**Remote-controlled tracked firefighting robot with water cannon**

**Who needs it and why**
- Municipal fire brigades, buying by tender, for tunnels, warehouses and tank yards where a crew can't go near.
- One operator drives and aims by radio. A pumper supplies water by hose.
- 100 robots a year. Factory cost: EUR 25,000 at most.

**Water**
- 39 L/s at 7 bar at the nozzle, from a supply of up to 8 bar, wanted at every elevation.
- Straight jet to wide fog by remote control.
- Aim: 40° to each side, level to 75° up, and by hand if power fails.
- Recoil must not tip the robot, even if software fails. Nobody can go forward to set it up, and it must be able to retreat at once.

**Driving**
- At least 1 m/s; ramps of 25°; kerbs of 120 mm; 100 mm under the hull.
- Drags 80 m of dry 65 mm hose (allow 300 N).
- Its front takes a 2,000 N push against debris.
- One hour's work per charge at 1,500 W average, from the stations' 48 V chargers.

**Size and environment**
- Passes a 900 mm doorway; at most 1,500 mm long and 1,300 mm high.
- At most 270 kg without water.
- Outdoors and wet, IP65. The waterway must drain before frost.

**Must fit**
- 65 mm hose couplings with G 2½ female thread; a second hose may be added while the first is under pressure.
- Cannon joint DN65 PN16, EN 1092-1, so that brigades can fit their own.
- Nozzle thread 2.5 inch NH, NFPA 1963.

**Who makes it**
- We build special vehicles, with our own machine shop, plate shop, welding, paint line and assembly. Regular suppliers include forges, foundries, moulders, extruders, gear cutters, platers, spring makers and electronics assemblers.

---

**A jet that can throw its own carrier over**

I start with recoil, because it settles the layout. At 7 bar the water leaves at √(2 × 700,000/1,000) = 37.4 m/s, so 39 L/s pushes back with 39 × 37.4 = 1,460 N. I design the nozzle for 1,600 N. The tilt axis sits 781 mm above the ground and 492 mm ahead of the last road wheels. A level jet then tips the robot with 1,460 × 0.781 = 1,140 N m. I estimate 210 kg, with the weight 262 mm ahead of those wheels: 540 N m. It goes over.

Ballast doesn't save it. At the full 270 kg, with the wheels moved back by the 194 mm of length I have left, the weight holds 2,649 × 0.456 = 1,208 N m, a margin of 1.06. Outriggers would hold it, but they must find firm ground among debris and come up again before a retreat. I throttle the water by elevation instead, because a raised jet also presses the robot down.

- Below about 30°: 21 L/s, 423 N, 330 N m when level.
- From 30°: 27 L/s, 700 N, about 330 N m where its switch closes at 27°.
- From 45°: 39 L/s, about 320 N m where its switch closes at 44°.

At 8 bar, with the nozzle set for full flow, the smallest margin is 540/330 = 1.6. A flat on the tilting flange works two plunger switches. They bridge two cam contacts on the water valve's actuator, all in the emergency stop loop, so the steps hold without software. The valve takes six seconds for its stroke and shuts itself when power fails. A relief valve opens at 8.5 bar and holds the inlet to about 9.5. The price is plain: full flow is not available at low elevation.

**Tracks, drives and hull**

The hull is 436 mm wide between two bought 148 mm rubber tracks, 776 mm overall. An in-line motor and gearbox would need over 300 mm a side, more than 600 in all, and even a robot 900 mm wide has no such room. So each motor lies along the hull wall and enters a right-angle 25:1 reducer.

At 270 kg on 25°, the slope takes 1,119 N and rolling about 192 N (8% assumed). At the sprocket's working radius of 105 mm that is 69 N m a side. The motor gives 3.2 × 25 × 0.9 = 72 N m lasting, and 3,000/25 = 120 rpm makes 1.3 m/s. Peak torque is 180 N m against the reducer's 200. The 35 mm shaft, less its 5 mm keyway, sees about 34 MPa in torsion from it. Its outer 6207 bearing carries about 1,714 × 92.5/55 = 2.9 kN from the track's pull. The 4 N m motor brakes hold 950 N a track, 1,900 N in all, against the 1,030 N with which a full jet at 45° pushes the robot backward.

Fixed road wheels would be cheaper, but they would lift the track's middle off the ground on every stone. Three trailing arms a side give 38 mm of travel. Their springs are stiff, 108 N/mm, because soft ones would let the jet rock the hull. The arms, carriers and spines are laser-cut S355 plate; the arms' and spines' seats are then bored, and the spines' edges tapped.

The hull floor, front and rear are one folded 3 mm S235 sheet between two 4.8 mm sides. At 100 a year, laser, brake and welding need no press tools. The ram is 50.8 mm square tube. If the 2,000 N lands on one tip, 270 mm out, the stem sees 540 N m and about 84 MPa, and two M10 bolts take 2.7 kN each. The 12.7 mm plate behind them spans to the side walls and sees up to 2,266 × 163/1,667 = 220 MPa, close to the yield of S235.

**One swivel, used twice**

Pan and tilt each need a watertight turning joint with a drive. The cost aim makes me use the same swivel for both: 200 sets of one design instead of 100 each of two. The elbow and loop put the jet's line through both axes, so recoil loads neither drive.

The lower bearing has the hard job. Water at 9.5 bar on the 78 mm seal bore pulls with 4.5 kN, against 27 kN axial capacity. In tilt, the jet runs 111 mm from the worm wheel's middle, so 1,600 N puts 1,600 × 130.7/36.7 = 5.7 kN on that bearing, against 11 kN radial. Both loads together use 5.7/11 + 4.5/27 = 0.68 of its rating. In pan, a full jet raised to 68° puts 1,600 × 145.3/36.7 = 6.3 kN on it, but takes 1.5 kN off the water's pull: 6.3/11 + 3/27 = 0.68 again. With the inlet at 9.5 bar the jet pushes 1,734 N, which makes both sums 0.73.

A spur gear would need a brake. A single-start worm with a lead angle of 4.8° holds by itself, and a handwheel fits on its free end. The gear motor's 2.2 N m × 50 × 0.4 gives 44 N m. I estimate 12 N m for the seals and 20 for the nozzle's weight. The worm is hardened 420 stainless and the wheel bronze. A throated wheel is usually cut with a hob made to match its worm; to save that hob, I part it into two like halves that an end mill can reach.

**Getting 39 L/s through it**

The usual bought pipe bends of this size turn at about 114 mm radius. With one at the outlet the lower bearing would carry 8.2 kN. Cast bends can turn at 56 mm, so the six waterway bodies are sand castings in A356, each with its pipe axes in one parting plane. Patterns suit 100 a year. The 7 mm wall is for the foundry: 9.5 bar stresses it to only 0.95 × 37/7 = 5 MPa.

Each inlet leg has its own non-return valve, so a second hose can join under pressure. Two drain cocks and a plug at the loop's lowest point empty the pipe. The nozzle's sleeve slides 30 mm, from fog to jet, on a bought 500 N actuator. Shims under the baffle set the flow.

**Wiring, assembly and getting back in**

The 48 V, 40 Ah battery lies low and forward. All seven fuses open from outside at the rear wall. One 14-pole plug behind the pedestal carries the lines to cannon and valve, with slack for panning.

The hull is welded and coated first. Ram, track frames, drives and tracks follow, then electrics and battery, then the deck on its gasket. Pedestal, pipe and cannon come last. To reach the battery, someone must sling off the pedestal with the cannon and undo eight deck screws. I accept that because charging and fuses need no opening.

**Against the brief**

- Flow of 39 L/s at 7 bar: to be tested. One velocity head in the 65 mm bore is 0.69 bar, so an 8 bar supply leaves only 1.4 heads for valves, bends and swivels. That is tight: the losses must be summed from the valve makers' data, for one hose and for two, and the bore widened if they come to more.
- Full flow at every elevation: missed below 45°. Question to the buyer: do 21 L/s, and 27 from 30°, suffice there?
- Jet to fog: to be tested.
- Aim: met, 45° each way and 0 to 85°, with handwheels. But without power the valve shuts, so they aim no water: does the buyer need a jet then?
- No tipping: met by calculation on level ground, 1.6 at 8 bar and 1.4 at 9.5. Shimmed for less flow, the nozzle pushes up to 15% harder when level, which leaves 1.2 at 9.5 bar. On slopes and while dragging hose, the extra throttling is software, so there the demand is missed if software fails. The last road wheels and the sprockets must move back, and a lean switch must cut the valve's power on slopes where the jet could still tip it. Both are to be worked out with the hose pulling and the robot driving on during the six seconds in which the valve shuts; steeper slopes get no water.
- Retreat at once: nothing to lift first, but missed when nozzle or valve passes its step: the stop loop then brakes the tracks too, until the valve has closed far enough. Those contacts must cut only the valve and the cannon's drives.
- Radio control: fitted, with a camera; its reach in tunnels is to be tested.
- Speed: met, 1.3 m/s. Climbing a 25° ramp: missed at its foot, where the ram touches first; beyond it the motors manage, 69 N m a side at 270 kg against 72 lasting and 180 peak. Driving down it nose first: missed. I estimate the weight 323 mm high and 142 mm behind the front road wheels, so the robot pitches forward at about 24° and has to reverse down. The front road wheels and the idlers must move forward; how far is to be worked out for braking and for the ram, which now touches a 25° ramp before the tracks do, and the robot will turn harder.
- Kerb of 120 mm: missed. With 404 mm of wheelbase and a high weight I expect about 70; higher ones need a ramp. The last wheels' new place is to be worked out for 120 too.
- Ground clearance: met at ride height, 116 mm under the side plates.
- Hose drag on the level: met, 1,370 N lasting pull less about 210 for rolling at 270 kg, against 300. Up a 25° ramp it takes 85 N m a side, over the lasting 72: how long the motors bear that is to be worked out.
- 2,000 N at the front: met in the middle, with about 100 MPa in the plate behind; on one tip, 220 MPa is too near yield: the plate must be thicker or of S355, then tested.
- One hour: met by calculation, 1,500 of 1,920 Wh from a new battery; what age and frost leave is to be worked out. Charging: the socket takes 54.6 V at 15 A; whether the stations' 48 V chargers suit it is a question to the buyer.
- Size: met. Length is 1,306 mm, and the longer wheelbase must fit in the 194 left. Height is 1,166 with the nozzle fully up. Width is 776, and the panned nozzle reaches about 425 from the middle.
- Mass: met at an estimated 210 kg; bought valves and castings may bring it near 240. The longer wheelbase adds to that: to be weighed.
- IP65 and draining: to be tested.
- Hose and nozzle threads: met. DN65 PN16 cannon joint: met as a joint; working with a brigade's own cannon: missed. A plain ferrule would stand 8.8 mm proud of the pedestal, and a brigade's own flat-faced cannon would need an adaptor. So the ferrule has a flat flange, 5 mm thick, on top of the pedestal, with the eight holes of EN 1092-1 over M16 threads in the feed elbow. Its nose points down and seals in that elbow with an O-ring. Our own cannon has an O-ring in its foot and uses four of the holes. But the radio and the pressure sensor come off with it, and without them the robot doesn't drive and the valve stays shut. Both must move below the joint, and the controller must then open the valve without our cannon's limit switches. Without our elevation switches the stop loop allows only the lowest step; whether that holds against tipping is to be worked out for the other cannon's height and nozzle.
- Cost: not costed; bought parts and our hours must be priced against the EUR 25,000 before release. The shared swivel, sand patterns, folded hull and bought tracks serve it.

One weak spot stays in the swivel. Its lower bearing has 0.04 mm of press in aluminium, which is gone about 35 °C above room temperature. The dry turret then settles by 0.2 mm onto a circlip. The housing still needs a ring that holds the bearing in.

The model that follows has none of the changes named above. To do next:

1. Put the flow question to the buyer: a longer wheelbase can bear more water at low elevation.
2. Lay out the longer wheelbase, then set the lean switch. Release waits for both.
3. Move the radio and the pressure sensor below the cannon joint. Release waits for that too.

design.py (build123d, millimetres) builds the pieces and their assembly, and ends with product, the parts list, where each made piece names the folder of its shop programs. Part 1 of 4:

FILE: design.py
"""Tracked firefighting robot with an electric water monitor. It drives toward -y; its left side is +x."""
from contextlib import contextmanager
from functools import cache
from math import acos, atan, atan2, cos, degrees, dist, hypot, pi, radians, sin, sqrt, tan

from build123d import *


# ---------------------------------------------------------------- sizes
# Stock sheet and plate
T2, T2H, T3, T3H, T5, T6, T8, T10, T13, T19 = 1.9, 2.28, 3.04, 3.42, 4.76, 6.35, 7.94, 9.53, 12.7, 19.05
CLEAR = {3: 3.4, 4: 4.5, 5: 5.5, 6: 6.6, 8: 9, 10: 11, 12: 13, 16: 18}  # clearance holes
TIGHT = 0.04  # a bearing in aluminium
EDGE_BREAK = 0.3  # chamfer on the open cut edges of pieces that are too large to tumble

# Hull and deck
DECK_W, DECK_L, DECK_Z, SKIRT = 464, 950, 400, 52  # the skirt drops over the welded hull with 2.2 to spare on each side
DECK_UNDER, CORNER_GAP = DECK_Z - T2H, 0.5
HULL_X, HULL_Y, HULL_TOP, HULL_LIP = 218, 464, DECK_UNDER - 2, 28
BELLY, NOSE_Z, NOSE_Y = 120, 240, -360  # underside
WALL_X, FLOOR_Z, SIDE_PROUD = HULL_X - T5, BELLY + T3, 4
SKIRT_SCREW_Y, SKIRT_SCREW_Z = (-448, -200, 55, 310), 378
SKIRT_HOLE_X, SKIRT_HOLE_Z = (-200, 0, 200), 382
RIM_BAR, RIM_L = (9.525, 25.4), 930
RIM_PLUGS = [(y, HULL_TOP - RIM_BAR[1] / 2) for y in (-380, -100, 180)]  # holes that hold a hull side on the mill, and are then plug-welded shut to the rim bar
SHOULDER, SKIRT_SLOT = (8, 6), (11, 8.4)  # the deck's screws seat on their shoulders and hold the skirt down without drawing it in
TOW_EYE, TOW_EYE_Y = (22, 44), 486  # hole and outside, for a shackle
DECK_LUG = (32, 38.1, 15.875)  # the battery lifts out between the lugs
RAIL, RAIL_X, RAIL_Y = (12.7, 12.7), 75, (-330, 358)
RAIL_Z = FLOOR_Z + RAIL[1]
PANEL_Z = 306  # rear panel
PANEL = {"breather": (-182, 12.5), "tow": (-140, 22.5), "isolator": (-78, 22.5), "stop": (0, 22.3), "socket": (85, 24.5), "display": (155, 28.5)}  # x, hole
FUSES = {"main": ("Fuse holder", 80, (-56, 234)), "converter": ("Branch fuse", 15, (-4, 254)), "display": ("Display fuse", 1, (32, 254)), "controller": ("Controller fuse", 5, (68, 254)),
         "charge": ("Branch fuse", 15, (-4, 214)), "drives": ("Drives fuse", 10, (32, 214)), "monitor": ("Monitor fuse", 3, (68, 214))}  # piece, amperes, x and z in the rear wall
MAIN_HOLDER, SMALL_HOLDER = ((48, 24), 40, 64), ((27, 18), 22, 48)  # screw cap, thread, depth; for cartridges 22 x 58 and 10 x 38, IEC 60269
HOLDERS = {name: MAIN_HOLDER if name == "main" else SMALL_HOLDER for name in FUSES}

# Ram
RAM_TUBE, RAM_WALL, RAM_Z = 50.8, 2.4, 310
RAM_BASE_Y, RAM_TIP_X, RAM_ANGLE, RAM_NOSE_Y, RAM_DISC = -572, 270, 40, -790, 110
RAM_PLATE, RAM_PLATE_Z, RAM_BOLTS = (132, 84), 301, (100, 54)
RAM_ROOT_Y = -HULL_Y - T8

# Pedestal
PAN_Y, PED_L, PED_TOP, PED_TOP_W, PED_FOOT_W = -153, 220, 638, 212, 372
PED_BOLT_X, PED_BOLT_Y = 204, (PAN_Y - 90, PAN_Y + 90)
PED_BOLTS = [(s * PED_BOLT_X, y) for s in (1, -1) for y in PED_BOLT_Y]
PED_LEAN = degrees(atan((PED_FOOT_W - PED_TOP_W) / 2 / (PED_TOP - DECK_Z - T3H)))
PED_FRONT = PAN_Y - PED_L / 2
SIDE_HOLES, FRONT_HOLES, PED_SLOT_Z = ((66, 606), (74, 522), (64, 442)), ((70, 607), (117, 453)), 522
CAMERA, CAMERA_Z, CAMERA_SCREW_X = (84, 44, 36), 556, 16
DECK_SOCKET, PIPE_WINDOW = (-135, -20), (140, 576, 20)  # the window in the rear plate: width, top, corners

# Running gear (y, z)
TRACK_X, TRACK_W, TRACK_LINKS, BELT, TREAD, CORD = 314, 148, 38, 10, 10, 5
LUG_W, LUG_H, LUG_ROOT, LUG_TIP = 40, 17, 38, 25
WHEEL_R, IDLER_R, TYRE = 62, 100, 10
WHEEL_Z = BELT + TREAD + WHEEL_R
WHEEL_Y = (-200, 2, 204)
IDLER, ROLLER, SPROCKET = (-401, 228), (-63, 264), (388, 197)
WHEEL_IN, WHEEL_OUT, WHEEL_SEAT = 24, 64, 40  # faces of a wheel, from the track's middle
BOSS_HALF, BOSS_D, BOSS_BAND, BOSS_TIGHT = 22, 54, 58, 0.08
ARM_REACH, PIVOT_Z = 95, 158
ARM_DROP = WHEEL_Z - PIVOT_Z
PIVOTS = [(y - ARM_REACH, PIVOT_Z) for y in WHEEL_Y]
TIES = [(-200, 262), (130, 262)]
ARM_RANGE, BUFFER = (-3, 18), (20, 25)  # an arm meets its rubber buffer at about seven times its spring's standing load
SPRING_AT, SPRING_SEAT, SPRING_FIT, SPRING_FREE, SPRING_D, SPRING_WIRE = 80, -34, 112, 116.5, 45, 8
SPRING_COILS = 7.5  # 108 N/mm: the full jet pitches the hull 2 degrees, and the rear arms stand at 6 of their 18
SPINE_Z, SPINE_TOP, SPINE_TAIL, SPINE_NOSE = PIVOT_Z + SPRING_SEAT + SPRING_FIT, 282, 277, -343  # its top is lower behind the roller, where the track falls
STRIP, STRIP_RAMP, STRIP_SCREWS, STRIP_SINK = (120, 38.1, 12.7), 30, 48, 2.5  # slide strips carry the top run's lugs when the arms rise and it sags
STRIPS = [(-160, SPINE_TOP), (TIES[1][0], SPINE_TAIL)]
TONGUE_W, ARM_TONGUE, SPINE_TONGUE, FINGER_W, FINGER_H = (25, 19), 14, 45, 20, 37  # a tongue's root centres the spring between the wheels, and its tip leaves it room to bow
FORK_GUIDE, FORK_CLAMP, FORK_TRAVEL = (-328, 264), (-266, 264), 9  # the idler moves so far each way
TENSION_LUG, SPANNER_R, SPANNER_WINDOW = (-308, -280), 15, ((-281, 207), (-240, 280))
CARRIER_HALF, ARM_TUBE_D = 48, 30
SPACER_D, SPACER_L = 28, CARRIER_HALF - T13 / 2
POST_L, POST_PILOT, POST_THREAD, STUD_L = TRACK_X - CARRIER_HALF - T6 - HULL_X, 20, 26, 150
SPROCKET_R, SPROCKET_TEETH, DISC_IN, DISC_PCD = 100, 11, 36, 132
POCKET_FLOOR, POCKET_MOUTH, POCKET_ROUND = 34, 40, 3  # a sprocket's pocket is steeper than the lug, whose tip swings out as it rolls in
HUB_PCD, HUB_PILOT, HUB_FLANGE, HUB_END = 76, 56, 12, 142

# Track drive, x from the hull's outer face
DRIVE_PCD, DRIVE_PILOT, HOUSING_L, SHAFT_D = 110, 80, 78, 35
DRIVE_SEATS, COLLAR = (-5, 50), (67, 80)  # where the two bearings begin; the seal's collar
SHAFT_ENDS, DRIVE_KEYS = (-78, 140), (-46, 110)
DRIVE_KEY, HUB_KEYWAY = (10, 8, 50, 5), 20.8  # width, height, length, depth in the shaft
REDUCER_RATIO, MOTOR_X, REDUCER_NECK = 25, 72, 95

# Electrics
BATTERY, BATTERY_Y, HANDLE, HANDLE_X = (330, 260, 165), -160, (130, 36, 10), 130
STRAP_W, PAD_T, PAD_SQUEEZE = 30, 3, 0.6
STRAP_HOLES = (BATTERY_Y - BATTERY[1] / 2 - 20, BATTERY_Y + BATTERY[1] / 2 + 20)
TRAY_W, TRAY_Y, TRAY_Z, TRAY_LEG = 380, (45, 320), 282, 176
BATTERY_WINDOWS = {0: 104, -124: 44, 124: 44}  # in its tray, beside the rails: x, width
TRAY_HOLES = (TRAY_Y[0] - 26, TRAY_Y[1] + 26)
UNITS = {"Motor driver": ([(-138, 128), (138, 128)], (80, 140)), "Contactor": ([(138, 236)], (68, 0)), "Converter": ([(0, 222)], (120, 0)),
         "Charge diode": ([(-30, 288)], (60, 0))}  # places, screw pattern
UNIT_BODIES = {"Motor driver": (95, 128, 38), "Contactor": (50, 50, 58), "Converter": (108, 64, 32), "Charge diode": (48, 34, 18)}
STUD_SPREAD = 0.55
BOARDS, BOARD_AT, BOARD_LIFT = {"Controller board": (160, 100), "Monitor board": (120, 84)}, (0, 115), 8
BOARD_HOLES = {name: (w - 10, h - 10) for name, (w, h) in BOARDS.items()}
CONTROLLER_PLUGS = {"supply": (-50, 39), "battery": (-31, 39), "stop": (-12, 39), "contactor": (32, 39), "tow": (56, 39), "deck": (-48.5, -39), "right driver": (-16, -39), "left driver": (2, -39), "right brake": (28, -39), "left brake": (50, -39)}
MONITOR_PLUGS = {"pan motor": (-42, 31), "supply": (-22, 31), "tilt motor": (-1, 31), "actuator": (21, 31), "tilt limits": (41, 31), "pan limits": (52, 10), "radio": (36, -33), "camera": (10, -33), "lamp": (-42, -31)}

# Waterway
PIPE_D, CORE_D, WATERWAY = 88, 74, 65
PORT_D, PORT_DEEP, NOSE_L, NOSE_D, GROOVE_D, GROOVE_W = 80, 9, 8, 79.85, 75.2, 4  # every port takes an O-ring 75 x 3
FLANGE_D, FLANGE_T, FLANGE_PCD, FLANGE_HOLES = 132, 10, 118, (60, 120, 240, 300)
SPOT_D, SPOT_SEAT = 12, 9  # spot faces under the screw heads on a cast flange: diameter, and what is left of the flange
DN65_D, DN65_T, DN65_PCD = 185, 24, 145  # DN65 PN16 flange, EN 1092-1
DN65_HOLES, JOINT_T = [22.5 + 45 * k for k in range(8)], 5  # the cannon joint: its eight holes, and the flat flange on the pedestal that takes any cannon
DRAFT = tan(radians(1))
PIPE_COLLAR = (102, 10)
WELD_PILOT, WELD_SOCKET, WELD_FLAT, WELD_BEVEL, WELD_PLAY = (83, 5), 5.3, 39.5, 3, 0.1  # the riser's pilot sits in the loop, clocked by its flat
FEED_Z, FEED_R = 503, 100
FEED_DROP = PED_TOP - T3H - FEED_Z
VALVE_Y, VALVE_L, VALVE_D, VALVE_STUD, VALVE_GROOVE = -9, 95, 127, 165, (90, 98, 2.3)  # wafer ball valve DN65 PN16, an O-ring in each face
VALVE_NECK, VALVE_HEAD, VALVE_HEAD_AFT = 125, (110, 100, 106), 21  # its actuator
INLET_Y = VALVE_Y + VALVE_L
RELIEF_OUT, RELIEF_PIPE, RELIEF_CORE, RELIEF_SQUARE, RELIEF_T, RELIEF_PCD = 96, 62, 48, 88, 12, 96  # the relief valve's branch on the twin inlet
COCK_D, COCK_PITCH, COCK_DRILL, COCK_THREAD = 13.157, 1.337, 11.8, 12  # drain cocks G 1/4, ISO 228
COCK_BOSS, INLET_COCK_OUT, FEED_COCK_OUT, FEED_COCK_DROP = 22, 58, 96, 31  # each drilling meets the floor of its bore
INLET_COCK_DEEP, FEED_COCK_DEEP = 20, 86
INLET_FLANGE_T, HEAD_SINK = 22, (10.5, 6.2)
CHECK_T, FLAP_R, FLAP_ROOT, FLAP_SWING = 8, 33.5, 3, 80  # non-return valves
GAUGE_UP, GAUGE_ANGLE, GAUGE_THREAD, GAUGE_BORE, GAUGE_DEEP = 13, -45, 10, 6, 58  # the pressure tapping in the stand's foot
TRUNK, BRANCH, SPLAY, BULB_R, INLET_SQUARE, INLET_T, INLET_PCD = 49, 150, 25, 52, 112, 14, 99
G25_D, G25_PITCH = 75.18, 2.309  # G 2 1/2, ISO 228
NH_D, NH_PITCH = 77.9, 3.387  # 2.5 inch NH, NFPA 1963
SADDLE_Y, SADDLE_SCREW, SADDLE_FOOT = INLET_Y - T19 / 2, (24, -78), 42  # it carries the valve and is screwed to the inlet flange

# Monitor
PAN, ELEVATION = 27, 40
PAN_RANGE, TILT_RANGE = (-45, 45), (0, 85)
PAN_Z, TILT_Z, TILT_Y = 815, 781, -135  # middle of each worm wheel
LOOP_LEAN, LOOP_R, RISER_R, ELBOW_R, ELBOW_END = 35, 70, 58, 56, 72
LOOP_SPAN = -TILT_Y / sin(radians(LOOP_LEAN))
CREST_Z = TILT_Z + LOOP_SPAN * cos(radians(LOOP_LEAN))
NECK = FLANGE_T + 2  # straight run behind a flange
DRAIN_ANGLE, DRAIN_OUT = 15, 66
# One swivel serves both axes
HOUSING_Z, CAP_TOP, SPIGOT_Z = (-30, 36), 52, (-43, -31)
TILT_X = SPIGOT_Z[0] - NECK - ELBOW_R  # the jet's line passes through both axes, so its recoil loads neither drive
CHAMBER_D, SEAT_D, WORM_SEAT_D, WHEEL_HALF, RACE_W = 106, 100 - TIGHT, 31.98, 12, 10
WORM_BORE_D = 32.02  # the inner bearing slides down it to its seat
MODULE, TEETH, WORM_D, WORM_FACE, WHEEL_D, FLANK = 2, 50, 24, 14, 105, 20
LEAD, WORM_Y = pi * MODULE, (MODULE * TEETH + WORM_D) / 2
BLOCK_X, BLOCK_W, WORM_HALF, WORM_SHOULDER, WORM_ENDS = 60, 56, 16, 40, (-80, 96)
BLOCK_Y, BLOCK_CORNER = WORM_Y + BLOCK_W / 2, 4
CAP_HOLES = [(a + 180 + lean) % 360 for lean in (0, LOOP_LEAN) for a in FLANGE_HOLES]  # four for the riser, four for the loop
SPIGOT_CLOCK, LIMIT_ANGLE = 45, 57  # a switch sees its bolt 45 degrees from the middle
MOTOR_BLOCK, MOTOR_BLOCK_SCREWS, GEAR_MOTOR_PCD, END_CAP_PCD = (52, BLOCK_W, 65), (40, 44), 32, 44
SENSOR_X, SENSOR_Z, SENSOR_SCREW = 11, sum(SPIGOT_Z) / 2, (21, -21)
BOX_SCREWS = [(s * 40, z) for s in (-1, 1) for z in (24, -21)]
# A flat on the tilt spigot's flange is the cam of two switches: its edge closes one at 27 degrees of elevation, the other at 44
CAM_FLAT, CAM_ANGLE, SWITCH_X, SWITCH_D = 58, 216, 10, 12
SWITCH_PAD, SWITCH_SCREW_Z = (24, 69), (-17, 3)  # the flat on the housing's back: width, distance from the axis
LOOP_START = TILT_X - CAP_TOP
LOOP_BACK = LOOP_SPAN - 2 * LOOP_R + PIPE_COLLAR[1] - NECK  # how far the loop's upper end passes its flange
RISER_UP, RISER_END = CREST_Z - PAN_Z - CAP_TOP, -LOOP_START - LOOP_BACK
STAND_H = PAN_Z + SPIGOT_Z[0] - PED_TOP - JOINT_T
# Nozzle; z is measured from the tilt axis
NIPPLE_SEAT, NIPPLE_END, GASKET_SEAT = 92, 122, 124.5
BARREL_D, SLIDE_D, SLEEVE_D, HEAD_D, BAFFLE_D, BAFFLE_BOSS = 96, 86, 104, 145, 76, (58, 1)
SLEEVE_Z, HEAD_Z, MOUTH_Z, FACE_Z, BAFFLE_Z, STROKE = 150, 300, 328, 350, 364, 30
SLIDE_RINGS = (190, 310)
SHIMS, SHIM_T = 3, 1  # under the baffle: 39 L/s at 0.7 MPa with all three, then 31, 25 and 18
FOG_TEETH, TOOTH_GAP, TOOTH_H, RECESS_D = 30, 6.35, 12, 116
ACTUATOR_X, ACTUATOR_D, ACTUATOR_Z, CLAMP_Z, EYE_Z = 100, 34, (64, 230), 130, 311
# Control box on the panning part: x across, y up from the pan wheel
BOX, BOX_AT, BOX_RIM = (224, 150, 66), (-102, 152), 2
PILLARS, BOX_NECK = (196, 122), (116, 25)  # the plate's neck covers the housing's face: width, radius into the box
BOX_GLANDS = {**{name: (-177 + 25 * k, 96) for k, name in enumerate(("supply", "camera", "tilt motor", "actuator", "tilt limits", "pan limits"))}, "lamp": (-197, 165)}
SIDE_GLAND, BOX_VENT = (188, 33), (-166, 192)  # the pan motor's gland in the cover's right wall: height and depth
BOX_BOARD_AT, RADIO_AT, RADIO_HOLES = (-123, 162), (-36, 160), (0, 76)
ANTENNA_AT, LAMP_AT, LAMP_SCREWS = (-164, 34), (-120, 252), [(-155, 216), (-85, 216)]


# ---------------------------------------------------------------- sketches that many pieces use
def polar(r, angle):
    return r * cos(radians(angle)), r * sin(radians(angle))


def half_section(*corners):
    """What is revolved about Z: corners (r, z), or (r, z, chamfer)."""
    points = []
    for before, (r, z, *edge), after in zip(corners[-1:] + corners[:-1], corners, corners[1:] + corners[:1]):
        if not edge:
            points.append((r, z))
        for other in (before, after) if edge else ():
            f = edge[0] / dist((r, z), other[:2])
            points.append((r + f * (other[0] - r), z + f * (other[1] - z)))
    return Plane.XZ * Face(Wire.make_polygon(points))


def ring_section(bore, outside, z0, z1, edge=0.4):
    return half_section((bore / 2, z0, edge), (outside / 2, z0, edge), (outside / 2, z1, edge), (bore / 2, z1, edge))


def outline(*corners):
    """A flat shape from corners (x, y), or (x, y, radius)."""
    points = [c[:2] for c in corners]
    turn = sum(a[0] * b[1] - b[0] * a[1] for a, b in zip(points, points[1:] + points[:1]))
    face = Face(Wire.make_polygon(points if turn > 0 else points[::-1]))
    for x, y, *radius in corners:
        if radius:
            face = face.fillet_2d(radius[0], [face.vertices().sort_by_distance((x, y, 0))[0]])
    return face


def folded(points, t, r):
    """Section of bent sheet: the metal lies to the left of the points, with inside radius r."""
    ways = [(Vector(b) - Vector(a)).normalized() for a, b in zip(points, points[1:])]
    near, far = [], []
    for point, a, b in zip(points, ways[:1] + ways, ways + ways[-1:]):
        other = Vector(point) + Vector(-a.Y - b.Y, a.X + b.X) * (t / (1 + a.dot(b)))
        turn = a.cross(b).Z
        radii = ((), ()) if abs(turn) < 1e-6 else ((r + t,), (r,)) if turn > 0 else ((r,), (r + t,))
        near.append((*point, *radii[0]))
        far.append((other.X, other.Y, *radii[1]))
    return outline(*near, *far[::-1])


def groove(z, outside=NOSE_D, root=GROOVE_D):
    """Corners of an O-ring's groove that begins at z."""
    return (outside / 2, z), (root / 2, z), (root / 2, z + GROOVE_W), (outside / 2, z + GROOVE_W)


def grid(pattern, middle=(0, 0)):
    return sorted({(middle[0] + i * pattern[0] / 2, middle[1] + j * pattern[1] / 2) for i in (-1, 1) for j in (-1, 1)})


def frame(origin, z=(0, 0, 1), x=None):
    return Plane(origin, x_dir=x, z_dir=z).location


def bore(d, depth, places):
    """Drilled holes with their points, below the given places, to subtract."""
    drill = Solid.revolve(half_section((0, 0), (d / 2, 0), (d / 2, -depth), (0, -depth - 0.3 * d)), 360, Axis.Z)
    return [place * drill for place in places]


def tapped(d, depth, places):
    """Blind tapped holes: thread at its major diameter, then the tap drill's run-out."""
    core = d - PITCH[d]
    deep = depth + 2.5 * PITCH[d]
    drill = Solid.revolve(half_section((0, 0), (d / 2, 0), (d / 2, -depth), (core / 2, -depth), (core / 2, -deep), (0, -deep - 0.3 * core)), 360, Axis.Z)
    return [place * drill for place in places]


PITCH = {3: 0.5, 4: 0.7, 5: 0.8, 6: 1, 8: 1.2, 10: 1.5, 12: 1.8, 16: 2}  # diameter less the tap drill
LOW = (Align.CENTER, Align.CENTER, Align.MIN)
HIGH = (Align.CENTER, Align.CENTER, Align.MAX)
CUT = Mode.SUBTRACT


def tray(w, length, h, t):
    """A pan folded down from z = 0, its corners closed by the end flanges."""
    knee = 2 * t
    with BuildPart() as pan:
        extrude(Plane.XZ * folded([(w / 2, -h), (w / 2, 0), (-w / 2, 0), (-w / 2, -h)], t, t), length / 2 - knee, both=True)
        extrude(Plane.YZ * folded([(length / 2, -h), (length / 2, 0), (-length / 2, 0), (-length / 2, -h)], t, t), w / 2 - knee, both=True)
        with Locations((0, 0, -h)):
            with GridLocations(0, length - t, 1, 2):
                Box(w, t, h - knee - t, align=LOW)
            with GridLocations(w - t, 0, 2, 1):
                Box(t, length - 2 * (t + CORNER_GAP), h - knee - t, align=LOW)
    return pan.part


# ---------------------------------------------------------------- hull, deck and ram
def make_hull_floor():
    lip = HULL_Y - HULL_LIP
    with BuildPart() as floor:
        extrude(Plane.YZ * folded([(-lip, HULL_TOP), (-HULL_Y, HULL_TOP), (-HULL_Y, NOSE_Z), (NOSE_Y, BELLY), (HULL_Y, BELLY), (HULL_Y, HULL_TOP), (lip, HULL_TOP)], T3, T3), WALL_X, both=True)
        with BuildSketch(Plane.XZ.offset(HULL_Y)):
            with Locations(grid(RAM_BOLTS, (0, RAM_PLATE_Z))):
                Circle(CLEAR[10] / 2)
        extrude(amount=-T3, mode=CUT)
        with BuildSketch(Plane.XZ.offset(-HULL_Y)):
            for x, d in PANEL.values():
                with Locations((x, PANEL_Z)):
                    Circle(d / 2)
            for name, (_, _, at) in FUSES.items():
                with Locations(at):
                    Circle(HOLDERS[name][1] / 2 + 0.25)
        extrude(amount=T3, mode=CUT)
    return floor.part


def make_hull_side():
    end, low, tail = HULL_Y + SIDE_PROUD, BELLY - SIDE_PROUD, TOW_EYE_Y + TOW_EYE[1] / 2
    with BuildPart() as side:
        with BuildSketch():
            add(outline((-end, HULL_TOP), (-end, NOSE_Z - 2, 10), (NOSE_Y - 2, low, 10), (tail, low, 20), (tail, low + TOW_EYE[1], 20), (end, low + TOW_EYE[1], 10), (end, HULL_TOP)))
            with Locations((TOW_EYE_Y, low + TOW_EYE[1] / 2)):
                Circle(TOW_EYE[0] / 2, mode=CUT)
            with Locations(PIVOTS + TIES):
                Circle(POST_PILOT / 2 + 0.15, mode=CUT)
            with Locations(RIM_PLUGS):
                Circle(CLEAR[8] / 2, mode=CUT)
            with Locations(SPROCKET):
                Circle(DRIVE_PILOT / 2 + 0.25, mode=CUT)
                with PolarLocations(DRIVE_PCD / 2, 6):
                    Circle(CLEAR[8] / 2, mode=CUT)
        extrude(amount=T5)
    return side.part


def make_frame_post():
    with BuildPart() as post:
        revolve(half_section((0, 0.5 - T5), (POST_PILOT / 2, 0.5 - T5, 0.8), (POST_PILOT / 2, 0), (SPACER_D / 2, 0), (SPACER_D / 2, POST_L, 0.5), (0, POST_L)))
        add(tapped(12, POST_THREAD + 2, [Pos(0, 0, POST_L)]), mode=CUT)
    return post.part


def make_rim_bar():
    with BuildPart() as bar:
        Box(RIM_L, RIM_BAR[1], RIM_BAR[0], align=LOW)
        with Locations([(y, SKIRT_SCREW_Z - HULL_TOP + RIM_BAR[1] / 2) for y in SKIRT_SCREW_Y]):
            Hole(3)
    return bar.part


def make_deck_lug():
    with BuildPart() as lug:
        with Locations((WALL_X - PED_BOLT_X, 0)):
            Box(*DECK_LUG, align=(Align.MAX, Align.CENTER, Align.MAX))
        Hole(5)
    return lug.part


def make_floor_rail():
    with BuildPart() as rail:
        with Locations((0, sum(RAIL_Y) / 2)):
            Box(RAIL[0], RAIL_Y[1] - RAIL_Y[0], RAIL[1], align=HIGH)
        with Locations([(0, y) for y in STRAP_HOLES + TRAY_HOLES]):
            Hole(3)
    return rail.part


def make_deck():
    with BuildPart() as deck:
        add(tray(DECK_W, DECK_L, SKIRT, T2H))
        for d, places in ((CLEAR[10], PED_BOLTS), (24.5, [DECK_SOCKET]), (CLEAR[8], grid((2 * SADDLE_FOOT, 0), (0, SADDLE_Y)))):
            with Locations(places):
                Hole(d / 2)
        with BuildSketch(Plane.YZ):
            with Locations([(y, SKIRT_SCREW_Z - DECK_Z + (SKIRT_SLOT[1] - SHOULDER[0]) / 2) for y in SKIRT_SCREW_Y]):
                SlotOverall(*SKIRT_SLOT)
        extrude(amount=DECK_W, both=True, mode=CUT)
        with BuildSketch(Plane.XZ):
            with Locations([(x, SKIRT_HOLE_Z - DECK_Z) for x in SKIRT_HOLE_X]):
                Circle(2.5)
        extrude(amount=DECK_L, mode=CUT)
    return deck.part


def make_deck_gasket():
    with BuildPart() as gasket:
        with BuildSketch():
            RectangleRounded(2 * HULL_X + 13, 2 * HULL_Y - 14, 6)
            RectangleRounded(2 * WALL_X + 1, 2 * (HULL_Y - HULL_LIP) + 4, 3, mode=CUT)
            with Locations(PED_BOLTS):
                Circle(17)  # an eye round each of the pedestal's screws
                Circle(10.1, mode=CUT)
        extrude(amount=3)
    return gasket.part


def square_tube(plan):
    """A length of the ram's tube along X, sawn to the plan given."""
    with BuildPart() as tube:
        with BuildSketch(Plane.YZ):
            RectangleRounded(RAM_TUBE, RAM_TUBE, 2 * RAM_WALL)
            RectangleRounded(RAM_TUBE - 2 * RAM_WALL, RAM_TUBE - 2 * RAM_WALL, RAM_WALL, mode=CUT)
        extrude(amount=600, both=True)
        (x0, mitre0), (x1, mitre1) = plan
        split(bisect_by=Plane((x0, 0, 0), z_dir=(*polar(1, -mitre0), 0)))
        split(bisect_by=Plane((x1, 0, 0), z_dir=(*polar(-1, -mitre1), 0)))
    return tube.part


RAM_HALF = RAM_TUBE / 2
BRACE_FOOT = RAM_TIP_X - RAM_HALF / sin(radians(RAM_ANGLE))  # where a brace's middle meets the back of the ram
RAM_CUTS = {"stem": ((0, 0), (RAM_ROOT_Y - RAM_NOSE_Y, 0)),
            "arm": ((0, 0), (RAM_TIP_X - RAM_TUBE / sin(radians(RAM_ANGLE)) - RAM_HALF / tan(radians(RAM_ANGLE)) - RAM_HALF, 90 - RAM_ANGLE)),
            "brace": ((0, RAM_ANGLE), ((BRACE_FOOT - RAM_HALF) / cos(radians(RAM_ANGLE)), RAM_ANGLE - 90))}


def make_ram_stem():
    return square_tube(RAM_CUTS["stem"])


def make_ram_arm():
    return square_tube(RAM_CUTS["arm"])


def make_ram_brace():
    return square_tube(RAM_CUTS["brace"])


def make_ram_cap():
    with BuildPart() as cap:
        with BuildSketch():
            RectangleRounded(RAM_TUBE / sin(radians(RAM_ANGLE)) - 2, RAM_TUBE - 2, 4)
            with Locations((0, -17)):
                Circle(2, mode=CUT)  # vent and drain
        extrude(amount=T3)
    return cap.part


def make_ram_plate():
    with BuildPart() as plate:
        with BuildSketch():
            RectangleRounded(*RAM_PLATE, 10)
            with Locations(grid(RAM_BOLTS)):
                Circle(CLEAR[10] / 2, mode=CUT)
        extrude(amount=T8)
    return plate.part


def make_ram_backing():
    with BuildPart() as plate:
        with BuildSketch():
            RectangleRounded(2 * WALL_X, RAM_PLATE[1], 4)
            with Locations(grid(RAM_BOLTS)):
                Circle(CLEAR[10] / 2, mode=CUT)
        extrude(amount=T13)
    return plate.part


def make_ram_disc():
    with BuildPart() as disc:
        Cylinder(RAM_DISC / 2, T8, align=LOW)
    return disc.part


# ---------------------------------------------------------------- pedestal
def pedestal_x(z):
    """Outer face of the pedestal's leaning side."""
    return PED_TOP_W / 2 + (PED_TOP - z) * tan(radians(PED_LEAN))


def make_pedestal():
    foot = DECK_Z + T3H
    half = [(DECK_W / 2, foot), (PED_FOOT_W / 2, foot), (PED_TOP_W / 2, PED_TOP)]
    with BuildPart() as pedestal:
        extrude(Plane.XZ * folded(half + [(-x, z) for x, z in half[::-1]], T3H, 4), PED_L / 2, both=True)
        with Locations((0, 0, PED_TOP)):
            Hole(PORT_D / 2 + 1, 10)
            with PolarLocations(DN65_PCD / 2, 8, DN65_HOLES[0]):
                Hole(CLEAR[16] / 2, 10)
        with Locations([(x, y - PAN_Y, foot) for x, y in PED_BOLTS]):
            Hole(CLEAR[10] / 2, 10)
        for s in (-1, 1):
            up, out = polar(1, 90 + s * PED_LEAN), polar(s, s * PED_LEAN)
            with BuildSketch(Plane((s * pedestal_x(PED_SLOT_Z), 0, PED_SLOT_Z), x_dir=(up[0], 0, up[1]), z_dir=(out[0], 0, out[1]))):
                SlotOverall(114, 62)
                with Locations([((z - PED_SLOT_Z) / cos(radians(PED_LEAN)), k * y) for y, z in SIDE_HOLES for k in (-1, 1)]):
                    Circle(18)
            extrude(amount=-T3H, mode=CUT)
    return pedestal.part


def pedestal_end():
    inset, top = T3H / cos(radians(PED_LEAN)), PED_TOP - T3H
    return outline((inset - pedestal_x(DECK_Z), DECK_Z), (pedestal_x(DECK_Z) - inset, DECK_Z), (pedestal_x(top) - inset, top, 5), (inset - pedestal_x(top), top, 5))


def make_pedestal_front():
    with BuildPart() as plate:
        with BuildSketch():
            add(pedestal_end())
            with Locations([(s * x, z) for x, z in FRONT_HOLES for s in (-1, 1)]):
                Circle(19, mode=CUT)
            with Locations(grid((108, 0), (0, PED_SLOT_Z))):
                SlotOverall(96, 50, rotation=90, mode=CUT)
            with Locations(grid((2 * CAMERA_SCREW_X, 0), (0, CAMERA_Z))):
                Circle(CLEAR[4] / 2, mode=CUT)
            with Locations((0, CAMERA_Z)):
                Circle(5, mode=CUT)  # the camera's cable
        extrude(amount=T3H)
    return plate.part


def make_pedestal_rear():
    with BuildPart() as plate:
        with BuildSketch():
            add(pedestal_end())
            with Locations((0, DECK_Z)):
                RectangleRounded(PIPE_WINDOW[0], 2 * (PIPE_WINDOW[1] - DECK_Z), PIPE_WINDOW[2], mode=CUT)
            with Locations([(s * x, z) for x, z in FRONT_HOLES for s in (-1, 1)]):
                Circle(19, mode=CUT)
        extrude(amount=T3H)
    return plate.part


def make_camera_bracket():
    half = CAMERA[0] / 2 + T2
    with BuildPart() as bracket:
        extrude(Plane.XZ * folded([(-half, 34), (-half, 0), (half, 0), (half, 34)], T2, T2), 14, both=True)
        Hole(8.5)
        with GridLocations(2 * CAMERA_SCREW_X, 0, 2, 1):
            Hole(CLEAR[4] / 2)
        with Locations(frame((0, 0, 25), (1, 0, 0))):
            Hole(CLEAR[4] / 2)
    return bracket.part


# ---------------------------------------------------------------- running gear
def make_carrier():
    corners = [(PIVOTS[0][0] - 20, PIVOT_Z, 15), (PIVOTS[0][0] + 6, 200, 40), (PIVOTS[0][0] + 6, 292, 14), (-142, 292, 12), (-136, 232, 40), (-96, 196, 40),
               (-30, 196, 40), (10, 232, 40), (16, 292, 12), (196, 292, 30), (212, 200, 12)]
    for y, z in PIVOTS[:0:-1]:  # a lobe at each pivot, an arch over each wheel
        corners += [(y + 58, z + 34 if y > 0 else z + 8, 25), (y + 18, z - 20, 14), (y - 18, z - 20, 14), (y - 30, z + 16, 30), (y - 52, z + 36, 30)]
    corners += [(PIVOTS[0][0] + 62, PIVOT_Z + 36, 40), (PIVOTS[0][0] + 18, PIVOT_Z - 20, 14), (PIVOTS[0][0] - 20, PIVOT_Z - 20, 14)]
    with BuildPart() as carrier:
        with BuildSketch():
            add(outline(*corners))
            with Locations(PIVOTS + TIES):
                Circle(CLEAR[12] / 2, mode=CUT)
            with Locations((72, 245)):
                SlotOverall(56, 40, rotation=90, mode=CUT)  # mud window
            (y0, z0), (y1, z1) = SPANNER_WINDOW
            add(outline((y0, z0, 3), (y1, z0, 12), (y1, z1, 12), (y0, z1, 6)), mode=CUT)  # a spanner swings through it on the tension screw's nuts, and a socket reaches the fork's nut
        extrude(amount=T6)
    return carrier.part


STOP_GAP = (FINGER_H - 4) * tan(radians(-ARM_RANGE[0]))


def make_spine():
    (lug_front, lug_back), line, (root, tip) = TENSION_LUG, IDLER[1], (w / 2 for w in TONGUE_W)
    corners = [(SPINE_NOSE, SPINE_TOP, 6), (SPINE_NOSE, SPINE_Z, 4), (lug_front, SPINE_Z, 2)]
    for y, z in PIVOTS:
        stop, seat, over, horn = y + FINGER_W / 2 + STOP_GAP, y + SPRING_AT, z + FINGER_H + 4, z + FINGER_H - 12
        if y == PIVOTS[0][0]:  # the first horn hangs on the tension screw's lug, under the room for the spanner
            room = seat - SPRING_D / 2 - 1
            corners += [(lug_front, over, 4), (stop, over, 2), (stop, horn, 3), (stop + 16, horn, 6), (stop + 16, line - SPANNER_R, 6), (lug_back, line - SPANNER_R, 3),
                        (lug_back, line + SPANNER_R, 3), (room, line + SPANNER_R, 3), (room, SPINE_Z)]
        else:
            corners += [(y - 40, SPINE_Z, 10), (y - 25, 222, 10), (stop, 222, 4), (stop, horn, 3), (stop + 16, horn, 6), (stop + 34, SPINE_Z, 8)]
        corners += [(seat - root, SPINE_Z), (seat - tip, SPINE_Z - SPINE_TONGUE), (seat + tip, SPINE_Z - SPINE_TONGUE), (seat + root, SPINE_Z)]
    corners += [(seat + 26, SPINE_Z, 4), (seat + 26, SPINE_TAIL, 25), (ROLLER[0], SPINE_TAIL), (ROLLER[0], SPINE_TOP)]
    with BuildPart() as spine:
        with BuildSketch():
            add(outline(*corners))
            with Locations(ROLLER):
                Circle(39)
                Circle(BOSS_BAND / 2, mode=CUT)
            with Locations(TIES):
                Circle(CLEAR[12] / 2, mode=CUT)
            for d, at in ((8, FORK_GUIDE), (10, FORK_CLAMP)):
                with Locations(at):
                    Circle(CLEAR[d] / 2, mode=CUT)
        extrude(amount=T13 / 2, both=True)
        add(tapped(6, 20, [frame((y + SPRING_AT, SPINE_Z - SPINE_TONGUE, 0), (0, -1, 0)) for y, _ in PIVOTS]), mode=CUT)
        add(tapped(6, 12, [frame((*hole, 0), (0, 1, 0)) for at in STRIPS for hole in grid((STRIP_SCREWS, 0), at)]), mode=CUT)
        with Locations(frame((lug_front, line, 0), (1, 0, 0))):
            Cylinder(4, lug_back - lug_front, align=LOW, mode=CUT)  # M8
    return spine.part


SUNK_HEAD = 13.44  # M6, ISO 10642


def make_slide_strip():
    length, width, high = STRIP
    with BuildPart() as strip:
        with BuildSketch(Plane.YZ):
            Trapezoid(length, high, STRIP_RAMP, align=(Align.CENTER, Align.MIN))
        extrude(amount=width / 2, both=True)
        with Locations([(*p, high) for p in grid((0, STRIP_SCREWS))]):
            CounterSinkHole(CLEAR[6] / 2, SUNK_HEAD / 2 + STRIP_SINK, counter_sink_angle=90)
    return strip.part


def make_swing_arm():
    half, seat, (root, tip) = FINGER_W / 2, SPRING_SEAT, (w / 2 for w in TONGUE_W)
    with BuildPart() as arm:
        with BuildSketch():
            add(outline((-16, -16), (ARM_REACH - 27, ARM_DROP - 27), (SPRING_AT + 22, ARM_DROP), (SPRING_AT + 22, seat, 2), (SPRING_AT + root, seat), (SPRING_AT + tip, seat + ARM_TONGUE, 3),
                        (SPRING_AT - tip, seat + ARM_TONGUE, 3), (SPRING_AT - root, seat), (SPRING_AT - 22, seat, 4), (half, 26, 4), (half, FINGER_H, 4), (-half, FINGER_H, 4), (-half, 0)))
            Circle(23)
            Circle(ARM_TUBE_D / 2, mode=CUT)
            with Locations((ARM_REACH, ARM_DROP)):
                Circle(39)
                Circle(BOSS_BAND / 2, mode=CUT)
        extrude(amount=T13 / 2, both=True)
    return arm.part


ARM_TUBE_HALF = CARRIER_HALF - 1.8  # leaves the bushes' flanges 0.3 of end play


def make_arm_tube():
    r, h = ARM_TUBE_D / 2, ARM_TUBE_HALF
    with BuildPart() as tube:
        revolve(half_section((11.5, -h, 0.5), (r - 0.03, -h, 0.8), (r - 0.03, T13 / 2), (r + 0.85, T13 / 2), (r + 0.85, h, 0.4), (11.5, h, 0.5)))
    return tube.part


def make_pivot_sleeve():
    with BuildPart() as sleeve:
        revolve(ring_section(CLEAR[12], 19.92, -CARRIER_HALF, CARRIER_HALF, 0.5))
    return sleeve.part


def make_frame_spacer():
    with BuildPart() as spacer:
        revolve(ring_section(CLEAR[12], SPACER_D, 0, SPACER_L, 0.5))
    return spacer.part


def make_suspension_spring():
    with BuildPart() as spring:
        Cylinder(SPRING_D / 2, SPRING_FIT, align=LOW)
        Cylinder(SPRING_D / 2 - SPRING_WIRE, SPRING_FIT, align=LOW, mode=CUT)
    return spring.part


def make_idler_fork():
    (y, z), tail = IDLER, FORK_CLAMP[0] + FORK_TRAVEL + 14
    raised = z + SPANNER_R + 3  # its tail stays above the spanner
    with BuildPart() as fork:
        with BuildSketch():
            add(outline((y, z - 38), (FORK_GUIDE[0] + 6, z - 12, 10), (TENSION_LUG[0] + 4, raised, 10), (tail, raised, 8), (tail, SPINE_TOP + 2, 8), (SPINE_NOSE, SPINE_TOP + 2, 30), (y, z + 38)))
            with Locations(IDLER):
                Circle(39)
                Circle(BOSS_D / 2 + 0.15, mode=CUT)
                RectangleRounded(40, 18, 3, align=(Align.MIN, Align.CENTER), mode=CUT)  # room for the tension screw's head to turn
            with Locations(FORK_GUIDE):
                SlotCenterToCenter(2 * FORK_TRAVEL, CLEAR[8], mode=CUT)
            with Locations(FORK_CLAMP):
                RectangleRounded(2 * FORK_TRAVEL + CLEAR[10], CLEAR[10], 1, mode=CUT)  # holds the bolt's square neck
        extrude(amount=T6)
    return fork.part


def make_wheel_boss():
    h, r, band = BOSS_HALF, BOSS_D / 2, (BOSS_BAND + BOSS_TIGHT) / 2
    with BuildPart() as boss:
        revolve(half_section((23.5, -h, 0.5), (r, -h, 0.5), (r, -T13 / 2), (band, -T13 / 2, 0.5), (band, T13 / 2, 0.5), (r, T13 / 2), (r, h, 0.5), (23.5, h, 0.5),
                             (23.5, h - 14), (20.5, h - 14), (20.5, 14 - h), (23.5, 14 - h)))
    return boss.part


AXLE_END = WHEEL_SEAT + 15


def make_wheel_axle():
    half = [(12.6, BOSS_HALF - 14), (10.005, BOSS_HALF - 14), (10.005, WHEEL_SEAT - 4, 0.5), (4.7, WHEEL_SEAT - 4), (4.7, WHEEL_SEAT - 0.85), (6, WHEEL_SEAT - 0.85, 1), (6, AXLE_END, 1), (0, AXLE_END)]
    with BuildPart() as axle:
        revolve(half_section(*half, *[(r, -z, *c) for r, z, *c in half[::-1]]))
    return axle.part


def wheel_section(r):
    """One half of a twin wheel. It slips onto the axle, so that one nut frees the track."""
    return half_section((10.025, BOSS_HALF, 0.5), (14, BOSS_HALF), (14, WHEEL_IN), (r, WHEEL_IN, 0.5), (r, WHEEL_OUT, 0.5), (r - 5, WHEEL_OUT, 0.5), (r - 7, WHEEL_SEAT + 4),
                        (26, WHEEL_SEAT + 4), (22, WHEEL_SEAT), (10.025, WHEEL_SEAT, 0.5))


def make_road_wheel():
    with BuildPart() as wheel:
        revolve(wheel_section(WHEEL_R - TYRE))
    return wheel.part


IDLER_HOLES = (6, 55, 42)  # count, radius, diameter


def make_idler_wheel():
    with BuildPart() as wheel:
        revolve(wheel_section(IDLER_R - TYRE))
        with PolarLocations(IDLER_HOLES[1], IDLER_HOLES[0]):
            Hole(IDLER_HOLES[2] / 2)
    return wheel.part


def tyre_section(r):
    return half_section((r - TYRE + 0.05, WHEEL_IN), (r, WHEEL_IN, 2.5), (r, WHEEL_OUT, 2.5), (r - TYRE + 0.05, WHEEL_OUT))


def make_road_tyre():
    with BuildPart() as tyre:
        revolve(tyre_section(WHEEL_R))
    return tyre.part


def make_idler_tyre():
    with BuildPart() as tyre:
        revolve(tyre_section(IDLER_R))
    return tyre.part


def make_sprocket():
    floor, mouth = SPROCKET_R - LUG_H - 1.5, SPROCKET_R + 3
    pocket = outline((floor, -POCKET_FLOOR / 2), (mouth, -POCKET_MOUTH / 2), (mouth, POCKET_MOUTH / 2), (floor, POCKET_FLOOR / 2))
    with BuildPart() as sprocket:
        with BuildSketch() as star:
            Circle(SPROCKET_R)
            with PolarLocations(0, SPROCKET_TEETH, 180 / SPROCKET_TEETH):
                add(pocket, mode=CUT)
            fillet(star.vertices(), POCKET_ROUND)
            Circle(HUB_PILOT / 2 + 0.15, mode=CUT)
            with PolarLocations(HUB_PCD / 2, 6):
                Circle(4, mode=CUT)
            with PolarLocations(DISC_PCD / 2, 6, 30):
                Circle(CLEAR[8] / 2, mode=CUT)
        extrude(amount=T19 / 2, both=True)
    return sprocket.part


def make_sprocket_disc():
    with BuildPart() as disc:
        with BuildSketch():
            Circle(SPROCKET_R)
            Circle(49, mode=CUT)
            with PolarLocations(74, 6):
                Circle(15, mode=CUT)
            with PolarLocations(DISC_PCD / 2, 6, 30):
                Circle(CLEAR[8] / 2, mode=CUT)
        extrude(amount=T13)
    return disc.part


def make_sprocket_spacer():
    with BuildPart() as spacer:
        revolve(ring_section(CLEAR[8], 21, T19 / 2, DISC_IN, 0.5))
    return spacer.part


HUB_FACE = TRACK_X - HULL_X + T19 / 2


def make_sprocket_hub():
    r = HUB_PILOT / 2
    with BuildPart() as hub:
        revolve(half_section((17.51, COLLAR[1], 0.8), (r - 0.05, COLLAR[1], 1), (r - 0.05, HUB_FACE), (47, HUB_FACE, 0.5), (47, HUB_FACE + HUB_FLANGE, 0.5), (r, HUB_FACE + HUB_FLANGE),
                             (r, HUB_END, 1), (17.51, HUB_END, 0.8)))
        with PolarLocations(HUB_PCD / 2, 6):
            Hole(CLEAR[8] / 2)
        Box(HUB_KEYWAY, DRIVE_KEY[0], 400, align=(Align.MIN, Align.CENTER, Align.CENTER), mode=CUT)  # keyway, DIN 6885
    return hub.part


def make_hub_washer():
    with BuildPart() as washer:
        Cylinder(25, T5, align=LOW)
        Hole(CLEAR[12] / 2)
    return washer.part


def make_drive_shaft():
    r, clip = SHAFT_D / 2, DRIVE_SEATS[0]
    with BuildPart() as shaft:
        revolve(half_section((0, SHAFT_ENDS[0]), (r - 0.02, SHAFT_ENDS[0], 1), (r - 0.02, clip - 1.6), (16.5, clip - 1.6), (16.5, clip), (r + 0.005, clip), (r + 0.005, COLLAR[0]), (22.5, COLLAR[0], 0.5),
                             (22.5, COLLAR[1], 1.2), (r - 0.01, COLLAR[1]), (r - 0.01, SHAFT_ENDS[1], 1), (0, SHAFT_ENDS[1])))
        add(tapped(12, 24, [Pos(0, 0, SHAFT_ENDS[1])]), mode=CUT)
        with BuildSketch(Plane.YZ.offset(r - DRIVE_KEY[3])):
            with Locations([(0, z) for z in DRIVE_KEYS]):
                SlotOverall(DRIVE_KEY[2], DRIVE_KEY[0], rotation=90)
        extrude(amount=10, mode=CUT)
    return shaft.part


HOUSING_FLANGE, HOUSING_GROOVE = 12, (124, 132, 2.3)  # the O-ring runs outside the screws


def make_drive_housing():
    a, b, seat = DRIVE_SEATS[0] + 17, DRIVE_SEATS[1], (72 - TIGHT) / 2
    with BuildPart() as housing:
        revolve(half_section((seat, -8, 0.5), (DRIVE_PILOT / 2 - 0.04, -8, 0.5), (DRIVE_PILOT / 2 - 0.04, 0), (69, 0, 0.5), (69, HOUSING_FLANGE, 0.5), (43, HOUSING_FLANGE), (43, HOUSING_L, 1),
                             (seat, HOUSING_L, 1), (seat, b), (32, b), (32, a), (seat, a)))
        with PolarLocations(DRIVE_PCD / 2, 6):
            Hole(CLEAR[8] / 2)
        with BuildSketch():
            Circle(HOUSING_GROOVE[1] / 2)
            Circle(HOUSING_GROOVE[0] / 2, mode=CUT)
        extrude(amount=HOUSING_GROOVE[2], mode=CUT)
    return housing.part


# ---------------------------------------------------------------- trays
def make_battery_tray():
    half = BATTERY[0] / 2 + T2 + 1
    with BuildPart() as pan:
        extrude(Plane.XZ * folded([(-half, 30), (-half, 0), (half, 0), (half, 30)], T2, T2), BATTERY[1] / 2 + 32, both=True)
        with Locations([(s * RAIL_X, y - BATTERY_Y) for s in (-1, 1) for y in STRAP_HOLES]):
            Hole(CLEAR[6] / 2)
        with BuildSketch():
            for x, width in BATTERY_WINDOWS.items():
                with Locations((x, 0)):
                    RectangleRounded(width, BATTERY[1] - 30, 12)
        extrude(amount=T2, mode=CUT)
    return pan.part


def make_battery_strap():
    y, top = BATTERY[1] / 2 + 0.5, BATTERY[2] + PAD_T - PAD_SQUEEZE
    with BuildPart() as strap:
        extrude(Plane.YZ * folded([(-y - 30, 0), (-y, 0), (-y, top), (y, top), (y, 0), (y + 30, 0)], T3, T3), STRAP_W / 2, both=True)
        with Locations([(0, hole - BATTERY_Y) for hole in STRAP_HOLES]):
            Hole(CLEAR[6] / 2 + 0.2)
    return strap.part


def make_battery_pad():
    with BuildPart() as pad:
        with BuildSketch():
            RectangleRounded(STRAP_W, BATTERY[1] - 20, 3)
        extrude(amount=PAD_T)
    return pad.part


UNIT_SCREWS = [hole for places, pattern in UNITS.values() for place in places for hole in grid(pattern, place)]

def make_electrics_tray():
    (y0, y1), under = TRAY_Y, TRAY_Z - T5
    with BuildPart() as pan:
        extrude(Plane.YZ * folded([(y0 - 38, RAIL_Z), (y0, RAIL_Z), (y0, under), (y1, under), (y1, RAIL_Z), (y1 + 38, RAIL_Z)], T5, 6), TRAY_LEG / 2, both=True)
        with BuildSketch(Plane.XY.offset(under)):
            with Locations((0, (y0 + y1) / 2)):
                RectangleRounded(TRAY_W, y1 - y0 - 14, 6)
        extrude(amount=T5)
        for d, places in ((CLEAR[6] + 0.4, [(s * RAIL_X, y) for s in (-1, 1) for y in TRAY_HOLES]), (4, UNIT_SCREWS), (3, grid(BOARD_HOLES["Controller board"], BOARD_AT))):
            with Locations(places):
                Hole(d / 2)
    return pan.part


def circuit_board(name):
    with BuildPart() as board:
        Box(*BOARDS[name], 1.6, align=LOW)
        with Locations(grid(BOARD_HOLES[name])):
            Hole(1.6)
    return board.part


def make_controller_board():
    return circuit_board("Controller board")


def make_monitor_board():
    return circuit_board("Monitor board")


# ---------------------------------------------------------------- cast waterway: each piece lies in XY, its parting plane, and begins at x = 0
def run(*moves, start=Location()):
    """A pipe's middle line from straights (length) and left-hand bends (radius, angle): the place where each begins, and the end."""
    places = [start]
    for move in moves:
        step = Pos(0, move[0]) * Rot(0, 0, move[1]) * Pos(0, -move[0]) if isinstance(move, tuple) else Pos(move, 0)
        places.append(places[-1] * step)
    return places


def pipe(d, moves, start=Location()):
    disc = Plane.YZ * Rot(0, 0, 180) * Face(Wire.make_circle(d / 2))
    lengths = [place * (Solid.revolve(disc, move[1], Axis((0, move[0], 0), (0, 0, 1))) if isinstance(move, tuple) else Solid.extrude(disc, (move, 0, 0)))
               for place, move in zip(run(*moves, start=start), moves)]
    return lengths[0].fuse(*lengths[1:]) if lengths[1:] else lengths[0]


def cast_flange(d, t, stock=0.0, square=False):
    """A flange from x = 0 to t; its back has draft from the parting, and so has its face while it carries stock."""
    r = d / 2
    face = [(-stock, -r), (-stock - DRAFT * r, 0), (-stock, r)] if stock else [(0, -r), (0, r)]
    with BuildPart() as flange:
        if square:
            extrude(Plane.YZ * outline((-r, 0), (DRAFT * r - r, -r, 12), (r - DRAFT * r, -r, 12), (r, 0), (r - DRAFT * r, r, 12), (DRAFT * r - r, r, 12)), 40, both=True)
        else:
            Cylinder(r, 80, rotation=(0, 90, 0))
        extrude(Plane.XZ * outline(*[(x, 1.01 * z) for x, z in face], (t, 1.01 * r), (t + DRAFT * r, 0), (t, -1.01 * r)), d, both=True, mode=Mode.INTERSECT)
    return flange.part


def blend(d, t):
    """The fillet between a pipe and the back of its flange."""
    r = d / 2
    toe, top = (r + 6.4, 0, t - 0.4), (r - 1.2, 0, t + 8)
    edges = [Edge.make_three_point_arc(toe, (r + 1.6, 0, t + 2.4), top), *Wire.make_polygon([top, (0, 0, top[2]), (0, 0, toe[2]), toe], close=False).edges()]
    return Rot(0, 90, 0) * Rot(0, 0, 40) * Solid.revolve(Face(Wire(edges)), 360, Axis.Z)


def flange_seat(d, t, z, head):
    """Where a head of that diameter bears on a cast flange's back."""
    return t + DRAFT * (d / 2 - max(abs(z) - head / 2, 0) / 1.01)


def port(place, deep=PORT_DEEP):
    return place * Rot(0, 90, 0) * Solid.revolve(half_section((0, 0), (PORT_D / 2 + 0.8, 0), (PORT_D / 2, 0.8), (PORT_D / 2, deep), (0, deep)), 360, Axis.Z)


def flange_holes(place, pcd, angles, d, deep):
    return [place * Pos(0, *polar(pcd / 2, a)) * Rot(0, 90, 0) * Solid.make_cylinder(d / 2, deep) for a in angles]


def spot_faced_holes():
    return flange_holes(Location(), FLANGE_PCD, FLANGE_HOLES, CLEAR[6], 14) + flange_holes(Pos(SPOT_SEAT, 0), FLANGE_PCD, FLANGE_HOLES, SPOT_D, 3)


BACK = Rot(0, 0, 180)  # looks into a pipe from its far end
RUNS = {"stand": [STAND_H],
        "feed": [FEED_DROP - FEED_R, (FEED_R, 90), VALVE_Y - PAN_Y - FEED_R],
        "riser": [RISER_UP - RISER_R, (RISER_R, 90), RISER_END - RISER_R + WELD_PILOT[1]],
        "loop": [NECK, (LOOP_R, 90), (LOOP_SPAN - LOOP_R, 90), PIPE_COLLAR[1]],
        "elbow": [NECK, (ELBOW_R, 90), ELBOW_END - ELBOW_R]}
ENDS = {name: run(*moves)[-1] * BACK for name, moves in RUNS.items()}
INLETS = [Pos(TRUNK, 0) * Rot(0, 0, s * SPLAY) * Pos(BRANCH, 0) * BACK for s in (1, -1)]
DRAIN = run(NECK, (LOOP_R, DRAIN_ANGLE))[-1] * Pos(0, -DRAIN_OUT) * Rot(0, 0, 90)
CROSS, SQUARE = (0, 90, 180, 270), (45, 135, 225, 315)
DRAIN_BOSS, CAST_FILLET = 42, 4
GAUGE = frame((GAUGE_UP, *polar(DN65_D / 2, GAUGE_ANGLE)), (0, *polar(1, GAUGE_ANGLE)), (1, 0, 0))
INTO_PIPE, OUT_OF_PIPE = frame((0, 0, 0), (1, 0, 0), (0, 1, 0)), frame((0, 0, 0), (-1, 0, 0), (0, 1, 0))
RELIEF = Pos(TRUNK, RELIEF_OUT) * Rot(0, 0, -90)
FEED_COCK, INLET_COCK = ENDS["feed"] * Pos(DN65_T / 2, FEED_COCK_DROP, FEED_COCK_OUT), Pos(TRUNK, 0, -INLET_COCK_OUT) * Rot(180, 0, 0)


def cock_boss(place, high, stock):
    """A drain cock's boss, drawn along the pull."""
    return place * Pos(0, 0, -high) * Solid.make_cone(COCK_BOSS / 2 + 1.5 * DRAFT * high, COCK_BOSS / 2 - 1.5 * DRAFT * stock, high + stock)


def cock_hole(place, deep):
    return [*bore(COCK_DRILL, deep, [place]), place * Pos(0, 0, -COCK_THREAD) * Solid.make_cylinder(COCK_D / 2, COCK_THREAD)]


def stand_body(stock=0.0):
    with BuildPart() as body:
        with Locations(Rot(0, 90, 0)):
            Cone(55, PIPE_D / 2, STAND_H - 2, align=LOW)
        add([cast_flange(DN65_D, DN65_T, stock), ENDS["stand"] * cast_flange(FLANGE_D, FLANGE_T, stock)])
        add([blend(106, DN65_T), ENDS["stand"] * blend(PIPE_D + 2, FLANGE_T)])
    return body.part


def make_monitor_stand():
    inner, outer, deep = VALVE_GROOVE  # the foot seals on the flat joint with the same O-ring as the valve
    with BuildPart() as stand:
        add(stand_body())
        add([pipe(CORE_D, RUNS["stand"]), port(ENDS["stand"])], mode=CUT)
        add(Rot(0, 90, 0) * Solid.revolve(half_section((inner / 2, 0), (outer / 2, 0), (outer / 2, deep), (inner / 2, deep)), 360, Axis.Z), mode=CUT)
        add(flange_holes(Location(), DN65_PCD, DN65_HOLES[::2], CLEAR[16], 30) + flange_holes(ENDS["stand"], FLANGE_PCD, FLANGE_HOLES, 6, 14), mode=CUT)
        add(bore(9, GAUGE_THREAD + 3, [GAUGE]) + bore(GAUGE_BORE, GAUGE_DEEP, [GAUGE]), mode=CUT)
        with Locations(GAUGE):
            Cylinder(5, GAUGE_THREAD, align=HIGH, mode=CUT)  # M10 x 1
    return stand.part


BEND_ENDS = {"feed": (DN65_D, DN65_T), "riser": (PIPE_D + 4, WELD_PILOT[1] + 4), "loop": (PIPE_COLLAR[0], 8), "elbow": (PIPE_D + 4, 3)}


def bend_body(name, stock=0.0):
    """A bend with its flange at the start, and a second flange or a collar for the weld at its end."""
    start = (DN65_D, DN65_T) if name == "feed" else (FLANGE_D, FLANGE_T)
    with BuildPart() as body:
        add(pipe(PIPE_D, RUNS[name]))
        add(cast_flange(*start, stock))
        add(ENDS[name] * cast_flange(*BEND_ENDS[name], stock))
        add(blend(PIPE_D, start[1]))
        if name in ("feed", "loop"):
            add(ENDS[name] * blend(PIPE_D, BEND_ENDS[name][1]))
        if name == "feed":
            add(cock_boss(FEED_COCK, 18, stock))
        if name == "loop":
            add(DRAIN * cast_flange(DRAIN_BOSS, 3, stock))
            with Locations(DRAIN * Pos(2, 0) * Rot(0, 90, 0)):
                Cone(DRAIN_BOSS / 2 - 0.5, DRAIN_BOSS / 2 + 3, 32, align=LOW)
            fillet(body.edges().filter_by(GeomType.BSPLINE).filter_by(lambda e: e.distance_to((DRAIN * Pos(22, 0)).position) < 30), CAST_FILLET)
    return body.part


def make_feed_elbow():
    with BuildPart() as elbow:
        add(bend_body("feed"))
        add([pipe(CORE_D, RUNS["feed"]), port(Location()), *flange_holes(Location(), DN65_PCD, DN65_HOLES, 16, 27), *flange_holes(ENDS["feed"], DN65_PCD, SQUARE, CLEAR[16], 27)], mode=CUT)
        add(cock_hole(FEED_COCK, FEED_COCK_DEEP), mode=CUT)
    return elbow.part


def weld_pilot(turn, play=0.0):
    """The pilot's outline, with its flat toward turn."""
    with BuildSketch() as pilot:
        Circle(WELD_PILOT[0] / 2 + play)
        with Locations(Rot(0, 0, turn) * Pos(WELD_FLAT + play, 0)):
            Rectangle(20, PIPE_D, align=(Align.MIN, Align.CENTER), mode=CUT)
        fillet(pilot.vertices().filter_by(lambda v: abs(Vector(v).dot(Vector(polar(1, turn))) - WELD_FLAT - play) < 0.01), 10 + play)
    return pilot.sketch


RISER_JOINT, LOOP_JOINT = ENDS["riser"] * INTO_PIPE, ENDS["loop"] * INTO_PIPE
RISER_FLAT, LOOP_FLAT = 90, 270 - LOOP_LEAN


def make_riser():
    rim, shoulder = BEND_ENDS["riser"][0] / 2, WELD_PILOT[1]
    with BuildPart() as riser:
        add(bend_body("riser"))
        add([pipe(CORE_D, RUNS["riser"]), port(Location()), *spot_faced_holes()], mode=CUT)
        with BuildSketch(Plane(RISER_JOINT)):
            Circle(rim + 1)
            add(weld_pilot(RISER_FLAT), mode=CUT)
        extrude(amount=shoulder, mode=CUT)
        add(RISER_JOINT * Solid.revolve(half_section((rim - WELD_BEVEL, shoulder), (rim + 1, shoulder), (rim + 1, shoulder + WELD_BEVEL + 1)), 360, Axis.Z), mode=CUT)
    return riser.part
